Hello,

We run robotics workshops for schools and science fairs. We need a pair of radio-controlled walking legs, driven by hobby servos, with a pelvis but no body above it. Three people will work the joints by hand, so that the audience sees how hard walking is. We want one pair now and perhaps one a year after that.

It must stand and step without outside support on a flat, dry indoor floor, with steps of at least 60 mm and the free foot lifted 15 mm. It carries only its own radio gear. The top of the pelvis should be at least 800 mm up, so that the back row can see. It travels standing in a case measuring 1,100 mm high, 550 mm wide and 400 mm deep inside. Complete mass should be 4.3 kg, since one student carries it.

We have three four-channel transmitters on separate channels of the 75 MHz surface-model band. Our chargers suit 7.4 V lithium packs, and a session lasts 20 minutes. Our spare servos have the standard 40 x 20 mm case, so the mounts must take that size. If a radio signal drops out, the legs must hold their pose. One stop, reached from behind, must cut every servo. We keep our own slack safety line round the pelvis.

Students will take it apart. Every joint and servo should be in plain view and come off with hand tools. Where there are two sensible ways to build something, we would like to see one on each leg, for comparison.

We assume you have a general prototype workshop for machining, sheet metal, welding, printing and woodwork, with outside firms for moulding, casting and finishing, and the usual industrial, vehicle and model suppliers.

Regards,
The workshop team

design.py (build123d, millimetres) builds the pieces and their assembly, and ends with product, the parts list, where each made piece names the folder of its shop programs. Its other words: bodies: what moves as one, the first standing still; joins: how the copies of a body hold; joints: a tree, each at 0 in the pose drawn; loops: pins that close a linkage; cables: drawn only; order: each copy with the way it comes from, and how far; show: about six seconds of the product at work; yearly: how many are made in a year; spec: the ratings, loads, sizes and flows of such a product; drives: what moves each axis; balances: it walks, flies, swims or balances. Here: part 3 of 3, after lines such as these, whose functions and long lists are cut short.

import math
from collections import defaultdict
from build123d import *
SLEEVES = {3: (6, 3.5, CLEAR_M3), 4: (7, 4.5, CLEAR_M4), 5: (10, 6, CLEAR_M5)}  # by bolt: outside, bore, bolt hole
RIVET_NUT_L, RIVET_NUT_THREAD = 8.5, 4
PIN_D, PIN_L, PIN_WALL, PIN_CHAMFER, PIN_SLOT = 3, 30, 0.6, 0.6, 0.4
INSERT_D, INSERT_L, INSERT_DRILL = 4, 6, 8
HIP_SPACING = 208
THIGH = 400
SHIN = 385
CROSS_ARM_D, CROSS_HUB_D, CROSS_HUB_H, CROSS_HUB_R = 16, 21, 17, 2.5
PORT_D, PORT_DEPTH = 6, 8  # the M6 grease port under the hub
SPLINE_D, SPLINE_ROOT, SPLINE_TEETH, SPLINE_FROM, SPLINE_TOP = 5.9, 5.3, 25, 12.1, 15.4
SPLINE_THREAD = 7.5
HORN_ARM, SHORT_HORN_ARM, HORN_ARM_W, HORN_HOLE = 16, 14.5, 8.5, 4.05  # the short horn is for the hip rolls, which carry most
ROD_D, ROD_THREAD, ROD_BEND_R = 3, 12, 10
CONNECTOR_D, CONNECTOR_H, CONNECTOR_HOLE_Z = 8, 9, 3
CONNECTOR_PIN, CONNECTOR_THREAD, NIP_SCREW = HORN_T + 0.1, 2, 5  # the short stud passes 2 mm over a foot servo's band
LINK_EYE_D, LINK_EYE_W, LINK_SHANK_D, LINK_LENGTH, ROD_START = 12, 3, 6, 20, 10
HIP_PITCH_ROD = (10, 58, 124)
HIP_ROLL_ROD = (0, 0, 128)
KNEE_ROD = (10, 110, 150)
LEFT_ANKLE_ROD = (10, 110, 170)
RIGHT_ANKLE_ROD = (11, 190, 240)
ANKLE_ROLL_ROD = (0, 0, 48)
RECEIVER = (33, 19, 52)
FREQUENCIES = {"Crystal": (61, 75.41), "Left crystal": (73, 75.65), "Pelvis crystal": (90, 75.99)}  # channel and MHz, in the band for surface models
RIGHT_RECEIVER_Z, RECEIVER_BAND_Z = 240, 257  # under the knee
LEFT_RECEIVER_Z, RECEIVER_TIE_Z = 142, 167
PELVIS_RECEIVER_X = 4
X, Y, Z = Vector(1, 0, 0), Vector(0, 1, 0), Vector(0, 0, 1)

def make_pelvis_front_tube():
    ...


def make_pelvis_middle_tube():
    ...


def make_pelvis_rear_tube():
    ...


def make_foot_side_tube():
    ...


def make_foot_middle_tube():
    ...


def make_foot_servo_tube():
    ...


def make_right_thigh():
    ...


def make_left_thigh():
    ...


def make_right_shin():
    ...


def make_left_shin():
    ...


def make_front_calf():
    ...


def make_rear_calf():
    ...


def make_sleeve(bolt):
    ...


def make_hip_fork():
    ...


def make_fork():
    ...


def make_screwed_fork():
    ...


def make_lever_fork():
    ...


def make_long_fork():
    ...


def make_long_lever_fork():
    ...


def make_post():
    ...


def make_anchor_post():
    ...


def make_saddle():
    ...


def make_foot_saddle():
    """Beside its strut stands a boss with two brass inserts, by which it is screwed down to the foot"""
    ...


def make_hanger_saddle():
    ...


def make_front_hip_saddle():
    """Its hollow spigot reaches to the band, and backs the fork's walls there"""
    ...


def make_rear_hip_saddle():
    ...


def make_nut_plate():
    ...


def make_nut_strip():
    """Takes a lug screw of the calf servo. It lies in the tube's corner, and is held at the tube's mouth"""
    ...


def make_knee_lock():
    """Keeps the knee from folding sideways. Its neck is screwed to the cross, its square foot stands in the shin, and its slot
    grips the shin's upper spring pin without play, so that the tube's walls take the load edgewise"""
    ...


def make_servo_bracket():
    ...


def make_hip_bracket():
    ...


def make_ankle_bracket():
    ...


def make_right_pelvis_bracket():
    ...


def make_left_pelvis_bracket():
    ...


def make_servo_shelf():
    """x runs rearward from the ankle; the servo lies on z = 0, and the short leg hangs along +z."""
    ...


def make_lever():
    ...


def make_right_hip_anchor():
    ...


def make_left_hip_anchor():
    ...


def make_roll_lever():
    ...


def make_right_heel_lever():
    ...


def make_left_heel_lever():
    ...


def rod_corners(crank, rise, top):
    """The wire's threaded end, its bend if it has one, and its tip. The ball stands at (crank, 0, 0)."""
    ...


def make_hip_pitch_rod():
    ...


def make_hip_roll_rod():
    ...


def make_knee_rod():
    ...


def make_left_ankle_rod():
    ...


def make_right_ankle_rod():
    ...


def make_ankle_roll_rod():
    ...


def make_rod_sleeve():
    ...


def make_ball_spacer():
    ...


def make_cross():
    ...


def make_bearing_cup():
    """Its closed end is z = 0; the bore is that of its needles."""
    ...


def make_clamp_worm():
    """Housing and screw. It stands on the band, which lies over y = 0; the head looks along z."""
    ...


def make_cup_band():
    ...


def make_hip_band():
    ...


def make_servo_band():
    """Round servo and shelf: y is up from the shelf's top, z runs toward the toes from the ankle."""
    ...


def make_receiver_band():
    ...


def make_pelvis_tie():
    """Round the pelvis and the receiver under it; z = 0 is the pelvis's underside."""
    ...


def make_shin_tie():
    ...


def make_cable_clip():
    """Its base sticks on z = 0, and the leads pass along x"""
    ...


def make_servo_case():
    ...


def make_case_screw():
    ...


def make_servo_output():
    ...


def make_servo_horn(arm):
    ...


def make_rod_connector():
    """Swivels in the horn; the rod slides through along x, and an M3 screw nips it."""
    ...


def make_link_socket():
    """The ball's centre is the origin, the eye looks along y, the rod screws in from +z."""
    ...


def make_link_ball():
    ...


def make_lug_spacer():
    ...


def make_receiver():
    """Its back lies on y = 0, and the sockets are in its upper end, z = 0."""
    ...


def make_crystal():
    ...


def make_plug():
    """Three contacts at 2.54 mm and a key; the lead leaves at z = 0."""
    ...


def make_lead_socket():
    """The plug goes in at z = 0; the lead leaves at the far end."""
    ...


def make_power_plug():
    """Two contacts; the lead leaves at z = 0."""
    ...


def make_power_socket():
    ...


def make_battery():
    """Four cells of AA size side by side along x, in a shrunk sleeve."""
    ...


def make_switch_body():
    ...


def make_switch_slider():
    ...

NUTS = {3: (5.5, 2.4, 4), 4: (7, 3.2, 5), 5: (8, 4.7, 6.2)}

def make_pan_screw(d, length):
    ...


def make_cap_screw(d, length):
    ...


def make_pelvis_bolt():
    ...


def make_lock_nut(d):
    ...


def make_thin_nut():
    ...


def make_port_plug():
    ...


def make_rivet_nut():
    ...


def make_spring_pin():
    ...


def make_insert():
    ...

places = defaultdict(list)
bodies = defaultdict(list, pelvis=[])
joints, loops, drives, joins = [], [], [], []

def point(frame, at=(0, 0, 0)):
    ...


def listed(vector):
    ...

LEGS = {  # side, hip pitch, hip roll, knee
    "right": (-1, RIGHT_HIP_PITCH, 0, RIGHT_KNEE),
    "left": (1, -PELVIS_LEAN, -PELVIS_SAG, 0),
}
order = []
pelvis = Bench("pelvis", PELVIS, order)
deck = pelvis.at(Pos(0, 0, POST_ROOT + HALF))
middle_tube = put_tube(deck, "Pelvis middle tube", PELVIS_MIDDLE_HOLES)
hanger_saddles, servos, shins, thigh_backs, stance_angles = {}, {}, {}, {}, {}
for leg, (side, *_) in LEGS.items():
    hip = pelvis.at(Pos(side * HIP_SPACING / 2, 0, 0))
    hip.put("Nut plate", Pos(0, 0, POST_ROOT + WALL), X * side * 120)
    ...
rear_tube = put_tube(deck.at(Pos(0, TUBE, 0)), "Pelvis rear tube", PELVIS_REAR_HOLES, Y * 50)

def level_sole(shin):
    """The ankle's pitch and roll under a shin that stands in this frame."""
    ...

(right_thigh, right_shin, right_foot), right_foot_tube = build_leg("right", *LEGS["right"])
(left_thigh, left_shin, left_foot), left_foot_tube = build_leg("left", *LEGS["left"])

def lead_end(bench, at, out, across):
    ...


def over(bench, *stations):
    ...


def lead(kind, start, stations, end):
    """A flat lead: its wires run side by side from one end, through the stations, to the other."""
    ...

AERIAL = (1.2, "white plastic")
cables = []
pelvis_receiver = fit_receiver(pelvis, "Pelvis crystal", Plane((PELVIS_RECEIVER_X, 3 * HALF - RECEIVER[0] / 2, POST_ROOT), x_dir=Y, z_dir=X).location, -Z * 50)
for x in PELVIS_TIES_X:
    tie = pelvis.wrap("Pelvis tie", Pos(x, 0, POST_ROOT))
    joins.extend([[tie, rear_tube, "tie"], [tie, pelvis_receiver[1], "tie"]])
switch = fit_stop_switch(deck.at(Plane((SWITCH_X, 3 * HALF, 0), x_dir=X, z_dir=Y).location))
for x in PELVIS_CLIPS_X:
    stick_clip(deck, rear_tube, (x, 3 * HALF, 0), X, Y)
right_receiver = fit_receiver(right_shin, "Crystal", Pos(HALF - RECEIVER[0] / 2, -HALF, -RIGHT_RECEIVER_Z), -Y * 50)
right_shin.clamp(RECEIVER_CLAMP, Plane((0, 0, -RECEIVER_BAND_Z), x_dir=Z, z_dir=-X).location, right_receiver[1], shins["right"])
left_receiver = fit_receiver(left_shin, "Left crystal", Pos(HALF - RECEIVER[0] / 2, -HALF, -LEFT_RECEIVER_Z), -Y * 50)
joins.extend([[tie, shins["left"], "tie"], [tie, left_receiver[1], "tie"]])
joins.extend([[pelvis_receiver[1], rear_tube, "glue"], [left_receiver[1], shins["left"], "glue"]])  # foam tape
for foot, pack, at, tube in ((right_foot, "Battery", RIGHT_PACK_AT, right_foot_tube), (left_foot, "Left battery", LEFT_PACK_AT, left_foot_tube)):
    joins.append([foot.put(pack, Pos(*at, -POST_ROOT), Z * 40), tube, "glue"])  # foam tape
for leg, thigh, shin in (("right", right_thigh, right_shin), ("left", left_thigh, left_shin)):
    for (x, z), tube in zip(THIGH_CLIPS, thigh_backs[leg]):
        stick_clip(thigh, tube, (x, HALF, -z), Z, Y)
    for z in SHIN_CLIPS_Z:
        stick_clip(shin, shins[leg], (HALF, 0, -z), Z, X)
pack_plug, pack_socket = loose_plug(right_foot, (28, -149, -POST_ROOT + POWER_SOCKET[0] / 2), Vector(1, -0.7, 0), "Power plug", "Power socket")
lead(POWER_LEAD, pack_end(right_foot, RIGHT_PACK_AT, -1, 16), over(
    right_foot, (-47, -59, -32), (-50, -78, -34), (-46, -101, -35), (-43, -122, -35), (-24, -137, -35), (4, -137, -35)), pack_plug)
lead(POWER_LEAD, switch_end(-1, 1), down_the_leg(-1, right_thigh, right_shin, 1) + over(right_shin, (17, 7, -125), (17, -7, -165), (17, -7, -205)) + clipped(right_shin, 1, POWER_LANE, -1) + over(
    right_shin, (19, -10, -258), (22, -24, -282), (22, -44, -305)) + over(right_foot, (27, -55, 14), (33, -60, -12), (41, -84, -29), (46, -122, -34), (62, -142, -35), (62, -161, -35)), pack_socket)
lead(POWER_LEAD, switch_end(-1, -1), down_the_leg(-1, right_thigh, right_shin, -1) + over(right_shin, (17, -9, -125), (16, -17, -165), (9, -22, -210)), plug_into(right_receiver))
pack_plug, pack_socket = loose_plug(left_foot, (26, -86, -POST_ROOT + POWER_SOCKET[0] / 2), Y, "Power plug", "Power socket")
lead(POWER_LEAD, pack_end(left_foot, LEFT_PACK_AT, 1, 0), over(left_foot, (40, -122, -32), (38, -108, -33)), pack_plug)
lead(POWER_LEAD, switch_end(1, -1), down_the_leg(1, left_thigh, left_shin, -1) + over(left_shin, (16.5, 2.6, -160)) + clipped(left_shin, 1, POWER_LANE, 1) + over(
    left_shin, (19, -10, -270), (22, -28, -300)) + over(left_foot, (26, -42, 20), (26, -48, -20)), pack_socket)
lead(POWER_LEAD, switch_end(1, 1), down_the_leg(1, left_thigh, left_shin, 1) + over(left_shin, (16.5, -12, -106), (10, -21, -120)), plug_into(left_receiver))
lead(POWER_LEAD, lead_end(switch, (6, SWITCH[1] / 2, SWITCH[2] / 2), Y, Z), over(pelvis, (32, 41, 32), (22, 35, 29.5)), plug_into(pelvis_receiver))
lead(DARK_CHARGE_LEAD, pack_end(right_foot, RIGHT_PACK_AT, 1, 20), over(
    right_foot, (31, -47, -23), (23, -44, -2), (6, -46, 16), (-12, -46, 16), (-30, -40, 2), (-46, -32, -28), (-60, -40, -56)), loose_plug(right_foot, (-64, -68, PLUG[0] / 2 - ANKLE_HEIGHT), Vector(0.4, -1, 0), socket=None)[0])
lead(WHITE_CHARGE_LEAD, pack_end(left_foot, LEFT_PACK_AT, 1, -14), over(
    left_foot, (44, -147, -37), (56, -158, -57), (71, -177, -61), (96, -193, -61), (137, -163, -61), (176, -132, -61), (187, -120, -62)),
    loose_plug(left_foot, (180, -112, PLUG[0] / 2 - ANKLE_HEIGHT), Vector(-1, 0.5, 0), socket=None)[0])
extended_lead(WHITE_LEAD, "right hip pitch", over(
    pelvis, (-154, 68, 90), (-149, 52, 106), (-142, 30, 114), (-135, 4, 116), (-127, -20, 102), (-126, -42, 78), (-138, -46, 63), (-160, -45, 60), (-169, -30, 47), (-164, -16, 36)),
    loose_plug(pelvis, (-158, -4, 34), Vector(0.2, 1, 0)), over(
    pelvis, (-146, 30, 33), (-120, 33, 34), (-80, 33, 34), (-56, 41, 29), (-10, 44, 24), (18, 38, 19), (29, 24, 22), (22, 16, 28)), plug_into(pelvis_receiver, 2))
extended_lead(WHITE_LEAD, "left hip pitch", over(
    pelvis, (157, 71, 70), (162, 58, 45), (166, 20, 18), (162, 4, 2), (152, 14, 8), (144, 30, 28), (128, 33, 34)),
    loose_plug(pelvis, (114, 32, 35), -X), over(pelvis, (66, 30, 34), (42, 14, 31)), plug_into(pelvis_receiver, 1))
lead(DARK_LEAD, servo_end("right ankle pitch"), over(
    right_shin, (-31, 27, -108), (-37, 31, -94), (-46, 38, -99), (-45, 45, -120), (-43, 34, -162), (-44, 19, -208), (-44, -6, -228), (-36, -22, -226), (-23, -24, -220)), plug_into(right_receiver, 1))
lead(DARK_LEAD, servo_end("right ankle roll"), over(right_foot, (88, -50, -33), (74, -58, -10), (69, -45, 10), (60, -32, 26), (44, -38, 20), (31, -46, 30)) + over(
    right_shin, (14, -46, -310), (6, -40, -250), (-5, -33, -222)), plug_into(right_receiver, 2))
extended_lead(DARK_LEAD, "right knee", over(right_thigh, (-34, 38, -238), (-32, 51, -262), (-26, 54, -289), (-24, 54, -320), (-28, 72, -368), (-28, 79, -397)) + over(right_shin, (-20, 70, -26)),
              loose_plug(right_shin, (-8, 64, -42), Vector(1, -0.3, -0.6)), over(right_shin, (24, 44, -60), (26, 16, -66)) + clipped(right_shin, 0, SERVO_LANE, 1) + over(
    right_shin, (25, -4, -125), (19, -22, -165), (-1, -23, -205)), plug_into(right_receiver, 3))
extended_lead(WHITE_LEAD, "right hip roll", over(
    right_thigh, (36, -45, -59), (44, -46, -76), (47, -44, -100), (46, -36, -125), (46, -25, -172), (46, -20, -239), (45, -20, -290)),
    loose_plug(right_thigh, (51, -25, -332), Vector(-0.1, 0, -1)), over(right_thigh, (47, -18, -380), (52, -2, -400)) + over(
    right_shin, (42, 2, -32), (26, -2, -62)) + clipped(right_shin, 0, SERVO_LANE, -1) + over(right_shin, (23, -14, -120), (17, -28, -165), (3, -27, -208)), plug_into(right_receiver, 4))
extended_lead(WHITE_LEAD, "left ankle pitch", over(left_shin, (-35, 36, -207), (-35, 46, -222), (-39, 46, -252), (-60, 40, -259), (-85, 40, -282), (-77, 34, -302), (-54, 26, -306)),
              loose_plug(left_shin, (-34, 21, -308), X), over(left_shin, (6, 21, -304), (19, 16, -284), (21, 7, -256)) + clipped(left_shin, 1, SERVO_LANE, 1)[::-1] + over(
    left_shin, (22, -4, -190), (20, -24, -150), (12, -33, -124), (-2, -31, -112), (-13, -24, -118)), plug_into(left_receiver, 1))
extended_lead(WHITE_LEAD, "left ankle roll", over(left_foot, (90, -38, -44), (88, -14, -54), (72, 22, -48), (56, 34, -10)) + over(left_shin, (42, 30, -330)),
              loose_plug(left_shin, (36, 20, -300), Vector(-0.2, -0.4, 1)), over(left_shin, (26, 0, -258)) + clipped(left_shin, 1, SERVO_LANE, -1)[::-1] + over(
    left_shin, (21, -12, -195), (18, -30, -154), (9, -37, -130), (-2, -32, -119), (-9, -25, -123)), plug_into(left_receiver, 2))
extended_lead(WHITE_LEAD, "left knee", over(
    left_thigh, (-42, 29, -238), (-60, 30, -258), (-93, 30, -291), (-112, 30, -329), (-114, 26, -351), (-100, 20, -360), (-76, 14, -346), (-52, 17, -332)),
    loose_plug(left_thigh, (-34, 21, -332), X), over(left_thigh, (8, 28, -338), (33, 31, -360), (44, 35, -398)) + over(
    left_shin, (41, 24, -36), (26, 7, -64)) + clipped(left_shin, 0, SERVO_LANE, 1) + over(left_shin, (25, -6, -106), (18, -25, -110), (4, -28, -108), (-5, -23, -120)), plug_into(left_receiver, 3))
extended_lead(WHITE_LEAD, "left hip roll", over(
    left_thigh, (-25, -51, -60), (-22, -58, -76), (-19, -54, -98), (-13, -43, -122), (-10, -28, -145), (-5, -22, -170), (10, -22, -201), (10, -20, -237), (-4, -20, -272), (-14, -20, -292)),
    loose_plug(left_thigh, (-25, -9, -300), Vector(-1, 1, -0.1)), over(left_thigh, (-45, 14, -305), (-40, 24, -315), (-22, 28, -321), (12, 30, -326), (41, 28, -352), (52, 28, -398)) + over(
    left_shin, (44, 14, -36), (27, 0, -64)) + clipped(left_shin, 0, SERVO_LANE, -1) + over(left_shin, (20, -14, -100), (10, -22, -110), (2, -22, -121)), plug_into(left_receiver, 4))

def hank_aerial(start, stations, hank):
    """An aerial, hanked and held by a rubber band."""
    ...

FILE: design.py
# The right receiver's aerial hangs under it. The left one's lies behind the shin, and the third along the back of the pelvis
hank_aerial(lead_end(right_shin, (-15, -22, -RIGHT_RECEIVER_Z - RECEIVER[2]), -Z, Y), over(right_shin, (-22, -29, -310)), right_shin.at(Pos(-32, -30, -330) * Rot(0, 12, 0)))
hank_aerial(lead_end(left_shin, (-15, -22, -LEFT_RECEIVER_Z - RECEIVER[2]), -Z, Y), over(
    left_shin, (-18, -15, -202), (-18, -2, -192), (-17, 12, -160), (-11, 19, -118), (-1, 19, -108)), left_shin.at(Pos(0, 18, -128)))
lead(AERIAL, lead_end(pelvis, (PELVIS_RECEIVER_X - RECEIVER[2], 30, 34), -X, Y), over(
    pelvis, (-60, 34, 36), (-76, 39.5, 40), (-90, 39.5, 50), (-86, 39.5, 61), (-60, 39.5, 62.5), (-14, 40.5, 62.5), (30, 39.5, 62.5)), lead_end(pelvis, (130, 39, 62.5), -X, Z))

if __name__ == "__main__":

    def copies(piece, shape):
        return [place * shape for place in places[piece]]

    assembly = Compound(
        children=[
            *copies("Pelvis middle tube", make_pelvis_middle_tube()),  # Pelvis middle tube
            *copies("Nut plate", make_nut_plate()),  # Nut plate
            *copies("Post", make_post()),  # Post
            *copies("Anchor post", make_anchor_post()),  # Anchor post
            *copies("Right hip anchor", make_right_hip_anchor()),  # Right hip anchor
            *copies("Lock nut M3", make_lock_nut(3)),  # Lock nut M3
            *copies("Screw M3x8", make_pan_screw(3, 8)),  # Screw M3x8
            *copies("Hanger saddle", make_hanger_saddle()),  # Hanger saddle
            *copies("Hanger screw", make_cap_screw(3, 35)),  # Hanger screw
            *copies("Left hip anchor", make_left_hip_anchor()),  # Left hip anchor
            *copies("Sleeve M5", make_sleeve(5)),  # Sleeve M5
            *copies("Pelvis front tube", make_pelvis_front_tube()),  # Pelvis front tube
            *copies("Pelvis rear tube", make_pelvis_rear_tube()),  # Pelvis rear tube
            *copies("Pelvis bolt", make_pelvis_bolt()),  # Pelvis bolt
            *copies("Lock nut M5", make_lock_nut(5)),  # Lock nut M5
            *copies("Right pelvis bracket", make_right_pelvis_bracket()),  # Right pelvis bracket
            *copies("Servo case", make_servo_case()),  # Servo case
            *copies("Case screw", make_case_screw()),  # Case screw
            *copies("Hip servo case", make_servo_case()),  # Hip servo case
            *copies("Hip case screw", make_case_screw()),  # Hip case screw
            *copies("Screw M4x16", make_pan_screw(4, 16)),  # Screw M4x16
            *copies("Screw M3x10", make_pan_screw(3, 10)),  # Screw M3x10
            *copies("Left pelvis bracket", make_left_pelvis_bracket()),  # Left pelvis bracket
            *copies("Right thigh", make_right_thigh()),  # Right thigh
            *copies("Rivet nut", make_rivet_nut()),  # Rivet nut
            *copies("Sleeve M4", make_sleeve(4)),  # Sleeve M4
            *copies("Spring pin", make_spring_pin()),  # Spring pin
            *copies("Hip fork", make_hip_fork()),  # Hip fork
            *copies("Screw M4x35", make_pan_screw(4, 35)),  # Screw M4x35
            *copies("Screw M4x40", make_pan_screw(4, 40)),  # Screw M4x40
            *copies("Lock nut M4", make_lock_nut(4)),  # Lock nut M4
            *copies("Screwed fork", make_screwed_fork()),  # Screwed fork
            *copies("Front hip saddle", make_front_hip_saddle()),  # Front hip saddle
            *copies("Rear hip saddle", make_rear_hip_saddle()),  # Rear hip saddle
            *copies("Saddle", make_saddle()),  # Saddle
            *copies("Lever", make_lever()),  # Lever
            *copies("Sleeve M3", make_sleeve(3)),  # Sleeve M3
            *copies("Hip bracket", make_hip_bracket()),  # Hip bracket
            *copies("Servo bracket", make_servo_bracket()),  # Servo bracket
            *copies("Screw M3x35", make_pan_screw(3, 35)),  # Screw M3x35
            *copies("Screw M3x12", make_pan_screw(3, 12)),  # Screw M3x12
            *copies("Right shin", make_right_shin()),  # Right shin
            *copies("Lever fork", make_lever_fork()),  # Lever fork
            *copies("Long fork", make_long_fork()),  # Long fork
            *copies("Long lever fork", make_long_lever_fork()),  # Long lever fork
            *copies("Roll lever", make_roll_lever()),  # Roll lever
            *copies("Front calf", make_front_calf()),  # Front calf
            *copies("Rear calf", make_rear_calf()),  # Rear calf
            *copies("Lug spacer", make_lug_spacer()),  # Lug spacer
            *copies("Nut strip", make_nut_strip()),  # Nut strip
            *copies("Foot middle tube", make_foot_middle_tube()),  # Foot middle tube
            *copies("Foot side tube", make_foot_side_tube()),  # Foot side tube
            *copies("Foot servo tube", make_foot_servo_tube()),  # Foot servo tube
            *copies("Foot saddle", make_foot_saddle()),  # Foot saddle
            *copies("Insert", make_insert()),  # Insert
            *copies("Right heel lever", make_right_heel_lever()),  # Right heel lever
            *copies("Servo shelf", make_servo_shelf()),  # Servo shelf
            *copies("Servo band", make_servo_band()),  # Servo band
            *copies("Clamp worm", make_clamp_worm()),  # Clamp worm
            *copies("Cross", make_cross()),  # Cross
            *copies("Bearing cup", make_bearing_cup()),  # Bearing cup
            *copies("Port plug", make_port_plug()),  # Port plug
            *copies("Knee lock", make_knee_lock()),  # Knee lock
            *copies("Lock screw", make_cap_screw(6, 20)),  # Lock screw
            *copies("Cup band", make_cup_band()),  # Cup band
            *copies("Hip band", make_hip_band()),  # Hip band
            *copies("Servo output", make_servo_output()),  # Servo output
            *copies("Hip servo output", make_servo_output()),  # Hip servo output
            *copies("Servo horn", make_servo_horn(HORN_ARM)),  # Servo horn
            *copies("Short servo horn", make_servo_horn(SHORT_HORN_ARM)),  # Short servo horn
            *copies("Rod connector", make_rod_connector()),  # Rod connector
            *copies("Thin nut M3", make_thin_nut()),  # Thin nut M3
            *copies("Hip pitch rod", make_hip_pitch_rod()),  # Hip pitch rod
            *copies("Nip screw", make_cap_screw(3, NIP_SCREW)),  # Nip screw
            *copies("Link socket", make_link_socket()),  # Link socket
            *copies("Link ball", make_link_ball()),  # Link ball
            *copies("Ball spacer", make_ball_spacer()),  # Ball spacer
            *copies("Ball screw", make_cap_screw(3, 22)),  # Ball screw

            *copies("Hip roll rod", make_hip_roll_rod()),  # Hip roll rod
            *copies("White servo horn", make_servo_horn(HORN_ARM)),  # White servo horn
            *copies("Knee rod", make_knee_rod()),  # Knee rod
            *copies("Right ankle rod", make_right_ankle_rod()),  # Right ankle rod
            *copies("Rod sleeve", make_rod_sleeve()),  # Rod sleeve
            *copies("Ankle roll rod", make_ankle_roll_rod()),  # Ankle roll rod
            *copies("Left thigh", make_left_thigh()),  # Left thigh
            *copies("Fork", make_fork()),  # Fork
            *copies("Left shin", make_left_shin()),  # Left shin
            *copies("Ankle bracket", make_ankle_bracket()),  # Ankle bracket
            *copies("Left heel lever", make_left_heel_lever()),  # Left heel lever
            *copies("Left ankle rod", make_left_ankle_rod()),  # Left ankle rod
            *copies("Receiver", make_receiver()),  # Receiver
            *copies("Crystal", make_crystal()),  # Crystal
            *copies("Left crystal", make_crystal()),  # Left crystal
            *copies("Pelvis crystal", make_crystal()),  # Pelvis crystal
            *copies("Battery", make_battery()),  # Battery
            *copies("Left battery", make_battery()),  # Left battery
            *copies("Pelvis tie", make_pelvis_tie()),  # Pelvis tie
            *copies("Switch body", make_switch_body()),  # Switch body
            *copies("Switch slider", make_switch_slider()),  # Switch slider
            *copies("Receiver band", make_receiver_band()),  # Receiver band
            *copies("Shin tie", make_shin_tie()),  # Shin tie
            *copies("Cable clip", make_cable_clip()),  # Cable clip
            *copies("Plug", make_plug()),  # Plug
            *copies("Lead socket", make_lead_socket()),  # Lead socket
            *copies("Power plug", make_power_plug()),  # Power plug
            *copies("Power socket", make_power_socket()),  # Power socket
        ]
    )


def made(material, finish, **more):
    return {"material": material, "finish": finish, **more}


def bought(name, material, finish, grams, **more):
    return {"bought": name, "material": material, "finish": finish, "grams": grams, **more}


def thread(male, d, start, end):
    return {"male": male, "d": d, "pitch": {3: 0.5, 6: 1}[d], "from": listed(start), "to": listed(end)}


def rod(sizes):
    start, bend, *_ = rod_corners(*sizes)
    return made("stainless spring steel 301", "stainless steel", threads=[thread(True, ROD_D, start, start + (bend - start).normalized() * ROD_THREAD)])


EXTRUDED = made("aluminium 6063-T6", "aluminium")
BENT = made("aluminium 5052-H32", "aluminium")
MACHINED = made("aluminium 6061-T6", "aluminium")
ACETAL = made("acetal (POM)", "white plastic")
MADE = {
    **dict.fromkeys(["Pelvis front tube", "Pelvis middle tube", "Pelvis rear tube", "Foot side tube", "Foot middle tube", "Foot servo tube"], EXTRUDED),
    **dict.fromkeys(["Right thigh", "Left thigh", "Right shin", "Left shin", "Front calf", "Rear calf", "Post", "Anchor post"], EXTRUDED),
    **dict.fromkeys(["Hip fork", "Fork", "Screwed fork", "Lever fork", "Long fork", "Long lever fork"], EXTRUDED),
    **dict.fromkeys(["Servo bracket", "Ankle bracket", "Servo shelf"], EXTRUDED),
    **dict.fromkeys(["Right pelvis bracket", "Left pelvis bracket", "Hip bracket"], MACHINED),
    **dict.fromkeys(["Lever", "Right hip anchor", "Left hip anchor", "Roll lever", "Right heel lever", "Left heel lever"], BENT),
    **dict.fromkeys(["Hanger saddle", "Front hip saddle", "Rear hip saddle", "Knee lock", "Nut strip"], MACHINED),
    "Nut plate": made("mild steel S235", "zinc steel"),
    **dict.fromkeys(["Saddle", "Foot saddle"], ACETAL),
    **{f"Sleeve M{bolt}": MACHINED for bolt in SLEEVES},
    "Ball spacer": made("brass C360", "brass"),
    "Rod sleeve": made("brass C260", "brass"),
    "Hip pitch rod": rod(HIP_PITCH_ROD),
    "Hip roll rod": rod(HIP_ROLL_ROD),
    "Knee rod": rod(KNEE_ROD),
    "Left ankle rod": rod(LEFT_ANKLE_ROD),
    "Right ankle rod": rod(RIGHT_ANKLE_ROD),
    "Ankle roll rod": rod(ANKLE_ROLL_ROD),
}

STRONG_SERVO = "hobby servo standard 80 g, brushless, steel gears, ball bearings, 270 deg, 5.9 N m and 6 A at 7.4 V, programmable current limit set to 4 A (3.9 N m), 300 mm lead"
SERVO = "hobby servo standard 65 g, digital, 270 deg, 3.2 N m and 4 A at 7.4 V, metal gears, 300 mm lead"
UNIVERSAL_JOINT = "universal joint 24 x 62.5, cross with M6 grease port and four sealed needle bearing cups"
HOSE_CLAMP = "worm-drive hose clamp 33-57 mm, 12.7 mm band"
BALL_LINK = "heavy-duty ball link M3, nylon socket with 8 mm ball bored 3 mm"
HORN = "round aluminium servo horn 23 mm, 25-tooth spline"
BATTERY = ("receiver battery pack, 4 x 14500 high-rate lithium-ion in 2S2P, 7.4 V 2000 mAh 20 A, "
           "with protection and balancing board, thermistor, 20 A fuse, power lead and charge lead")  # board and fuse are in the sleeve
SWITCH_HARNESS = "two-battery switch harness, electronic with slide switch, 8.4 V 2 x 20 A, two ideal-diode inputs and three outputs of 16 AWG"
OUTPUT_THREAD = [thread(False, 3, (0, 0, SPLINE_TOP), (0, 0, SPLINE_TOP - SPLINE_THREAD))]
BOUGHT = {
    "Cross": bought(UNIVERSAL_JOINT, "forged steel", "blackened steel", 128, threads=[thread(False, PORT_D, (0, 0, -CROSS_HUB_H / 2), (0, 0, PORT_DEPTH - CROSS_HUB_H / 2))]),
    "Bearing cup": bought(UNIVERSAL_JOINT, "bearing steel", "#8a8070 steel", 33),
    **dict.fromkeys(["Cup band", "Hip band", "Servo band", "Receiver band"], bought(HOSE_CLAMP, "stainless steel", "stainless steel", 7, flexible=True)),
    "Clamp worm": bought(HOSE_CLAMP, "steel", "zinc steel", 8),
    "Hip servo case": bought(STRONG_SERVO, "aluminium 6061-T6", "black paint", 76.4),
    "Hip case screw": bought(STRONG_SERVO, "steel", "zinc steel", 0.6),
    "Hip servo output": bought(STRONG_SERVO, "steel", "steel", 1.2, threads=OUTPUT_THREAD),
    "Servo case": bought(SERVO, "pa6, glass-filled", "black plastic", 61.4),
    "Case screw": bought(SERVO, "steel", "zinc steel", 0.6),
    "Servo output": bought(SERVO, "brass", "brass", 1.2, threads=OUTPUT_THREAD),
    "Servo horn": bought(f"{HORN}, {HORN_ARM} mm arm, black", "aluminium 6061-T6", "black paint", 3.8),
    "White servo horn": bought(f"{HORN}, {HORN_ARM} mm arm, white", "aluminium 6061-T6", "white paint", 3.8),
    "Short servo horn": bought(f"{HORN}, {SHORT_HORN_ARM} mm arm, black", "aluminium 6061-T6", "black paint", 3.7),
    "Rod connector": bought("swivel push rod connector for 3 mm wire, 4 mm pin with short M3 stud", "brass", "brass", 3.6, threads=[
        thread(False, 3, (0, 0, CONNECTOR_H), (0, 0, CONNECTOR_HOLE_Z)), thread(True, 3, (0, 0, -CONNECTOR_PIN), (0, 0, -CONNECTOR_PIN - CONNECTOR_THREAD))]),
    "Link socket": bought(BALL_LINK, "pa6", "white plastic", 0.6, threads=[thread(False, ROD_D, (0, 0, LINK_LENGTH), (0, 0, ROD_START - 1))]),
    "Link ball": bought(BALL_LINK, "brass", "brass", 1.7),
    "Lug spacer": bought("aluminium spacer 4.2 x 8 x 3", "aluminium 6061-T6", "aluminium", 0.3),
    "Receiver": bought("radio control receiver, 4 channels and a 20 A battery socket, 75 MHz PCM with fail-safe hold, 4.8 to 8.4 V", "abs", "black plastic", 27),
    **{name: bought(f"plug-in receiver crystal {mhz:.3f} MHz, channel {channel}", "abs", "yellow plastic", 1) for name, (channel, mhz) in FREQUENCIES.items()},
    "Plug": bought("servo plug, 3 pins at 2.54 mm, keyed, 5 A peak", "pa6", "black plastic", 0.5),
    "Lead socket": bought("servo lead socket, 3 pins at 2.54 mm, keyed, 5 A peak", "pa6", "black plastic", 0.8),
    "Power plug": bought("power plug, 2 pins at 5 mm, keyed, 20 A", "pa6", "black plastic", 1.2),
    "Power socket": bought("power lead socket, 2 pins at 5 mm, keyed, 20 A", "pa6", "black plastic", 1.6),
    "Battery": bought(BATTERY + ", yellow", "steel cells in pvc", "#ecd92c plastic", 96),
    "Left battery": bought(BATTERY + ", grey", "steel cells in pvc", "#a9adb0 plastic", 96),
    "Switch body": bought(SWITCH_HARNESS, "abs", "black plastic", 14),
    "Switch slider": bought(SWITCH_HARNESS, "abs", "#c0281e plastic", 1.2),
    "Pelvis tie": bought("nylon cable tie with its tail left on, 4.8 wide, 300 long", "pa66", "natural white nylon", 2, flexible=True),
    "Shin tie": bought("nylon cable tie with its tail left on, 4.8 wide, 200 long", "pa66", "natural white nylon", 1.4, flexible=True),
    "Cable clip": bought("self-adhesive nylon cable clip, 11 x 9 opening", "pa66", "natural white nylon", 0.7),
    "Pelvis bolt": {"bought": "ISO4017 M5x35"},
    **{f"Screw M{d}x{length}": {"bought": f"ISO7045 M{d}x{length}"} for d, length in ((3, 8), (3, 10), (3, 12), (3, 35), (4, 16), (4, 35), (4, 40))},
    "Hanger screw": {"bought": "ISO4762 M3x35"},
    "Nip screw": {"bought": f"ISO4762 M3x{NIP_SCREW}"},
    "Ball screw": {"bought": "ISO4762 M3x22"},
    "Lock screw": {"bought": f"ISO4762 M{PORT_D}x20"},
    "Port plug": {"bought": f"ISO4026 M{PORT_D}x{PORT_DEPTH}"},
    "Insert": {"bought": f"INSERT M3x{INSERT_L}"},
    "Spring pin": bought(f"slotted spring pin ISO 8752 {PIN_D} x {PIN_L}, heavy duty, 6.32 kN", "spring steel", "oiled spring steel", 1, flexible=True),
    "Rivet nut": bought("blind rivet nut M3, small countersunk head, sheet 0.5-2, steel", "zinc steel", "zinc steel", 0.7, threads=[
        thread(False, 3, (0, 0, RIVET_NUT_THREAD - RIVET_NUT_L), (0, 0, -RIVET_NUT_L))]),
    "Thin nut M3": {"bought": "ISO4035 M3"},
    # Every other nut has a nylon ring. Screws in metal threads get thread locker, which is not listed under the joins
    **{f"Lock nut M{d}": {"bought": f"ISO10511 M{d}"} for d in NUTS},
}


# A step in four moves: lean until the weight stands over the planted sole, lift the free foot, carry it on, set it down. Both soles stay level.
STRIDE, STEP_LEAN, STEP_LIFT = 75, 14, 18
HIP_HITCH = 2.5  # degrees by which the pelvis tilts, to raise the free hip
STIFF_KNEE, SOFT_KNEE = 3, 12  # the planted knee with the other foot level or in the air, and with it on the floor a stride away
# Each move: the planted knee, how far its hip and the free ankle stand ahead of its ankle, whether that foot is lifted, and seconds.
FIRST_STEP = ((STIFF_KNEE, 0, 0, False, 1.3), (STIFF_KNEE, 0, 0, True, 0.5), (STIFF_KNEE, 10, STRIDE, True, 0.6), (SOFT_KNEE, 10, STRIDE, False, 0.5))
CLOSING_STEP = ((SOFT_KNEE, -5, -STRIDE, False, 1.8), (STIFF_KNEE, -5, -STRIDE, True, 0.5), (STIFF_KNEE, 0, 0, True, 0.6), (STIFF_KNEE, 0, 0, False, 0.5))
ANKLES = {"right": point(right_foot.frame), "left": point(left_foot.frame)}


def leg_pose(leg, pelvis_frame, ankle):
    """The five joints, from the stance, that put this leg's ankle there with its sole level."""
    hip = pelvis_frame * Pos(LEGS[leg][0] * HIP_SPACING / 2, 0, 0)
    to = point(hip.inverse(), ankle)
    knee = math.acos((to.length**2 - THIGH**2 - SHIN**2) / (2 * THIGH * SHIN))
    down, back = THIGH + SHIN * math.cos(knee), SHIN * math.sin(knee)
    roll = math.asin(-to.X / down)
    pitch = math.atan2(to.Y, -to.Z) - math.atan2(back, down * math.cos(roll))
    pitch, roll, knee = map(math.degrees, (pitch, roll, knee))
    angles = (pitch, roll, knee, *level_sole(hip * Rot(pitch, roll, 0) * Rot(knee, 0, 0)))
    names = ("hip pitch", "hip roll", "knee", "ankle pitch", "ankle roll")
    return {f"{leg} {name}": round(angle - drawn, 2) for name, angle, drawn in zip(names, angles, stance_angles[leg])}


def step_with(free, planted, moves):
    side, show = LEGS[planted][0], []
    for knee, hip_ahead, foot_ahead, lifted, seconds in moves:
        reach = (Z * THIGH + (Z * SHIN).rotate(Axis.X, knee)).length
        hip = ANKLES[planted] + Vector(0, -hip_ahead, math.sqrt(reach**2 - hip_ahead**2)).rotate(Axis.Y, side * STEP_LEAN)
        frame = Pos(hip) * Rot(0, side * HIP_HITCH * lifted, 0) * Pos(-side * HIP_SPACING / 2, 0, 0)
        foot = ANKLES[free] + Vector(0, -foot_ahead, STEP_LIFT * lifted)
        show.append({"move": leg_pose(planted, frame, ANKLES[planted]) | leg_pose(free, frame, foot), "seconds": seconds})
    return show


product = {
    "name": "Radio-controlled biped legs",
    "yearly": 1,
    "pieces": {name: {"folder": name.lower().replace(" ", "_"), **entry} for name, entry in MADE.items()} | BOUGHT,
    "bodies": dict(bodies),
    "joins": joins,
    "joints": joints,
    "loops": loops,
    "drives": drives,
    "balances": True,  # it steps under its operators' control, and folds without power
    # One supply rail of 7.4 V, from two lithium-ion packs, each with its own protection board and 20 A fuse. A servo's driver and potentiometer are inside it.
    #   Each foot's pack > power plug > 16 AWG pair up the outside of the leg > one input of the stop switch, 20 A. Ideal diodes join the inputs.
    #   Switch > 16 AWG pair > each shin receiver's battery socket, 16 A stalled: channels 1 to 4 are ankle pitch, ankle roll, knee and hip roll (4 A each).
    #   Switch > pelvis receiver's battery socket, 8 A stalled: channels 1 and 2 are left and right hip pitch.
    #   All ten servos stalled ask 40 A, 20 A of each pack. The step draws 3.5 A from each and leaves 6.8 V at the planted hip; its peak torque needs 4.9 V.
    # Three transmitters work it, one for each receiver and each on its own frequency: right leg 75.410, left leg 75.650, hip pitches 75.990 MHz.
    # Each servo has a three-wire lead (pulse, plus, minus) to its channel; all but the right ankle's two go by an extension lead.
    # The one switch is the stop: it cuts all ten servos. A receiver that loses its signal holds its servos where they are.
    # Each receiver has its aerial, and each pack its charge lead. There are no brakes, joint encoders, sensors or fans.
    "cables": cables,
    "order": order,
    "show": [*step_with("right", "left", FIRST_STEP), *step_with("left", "right", CLOSING_STEP), {"move": {drive["joint"]: 0 for drive in drives}, "seconds": 1.3}],
    "spec": {"grams": 4300, "volts": 7.4},
}
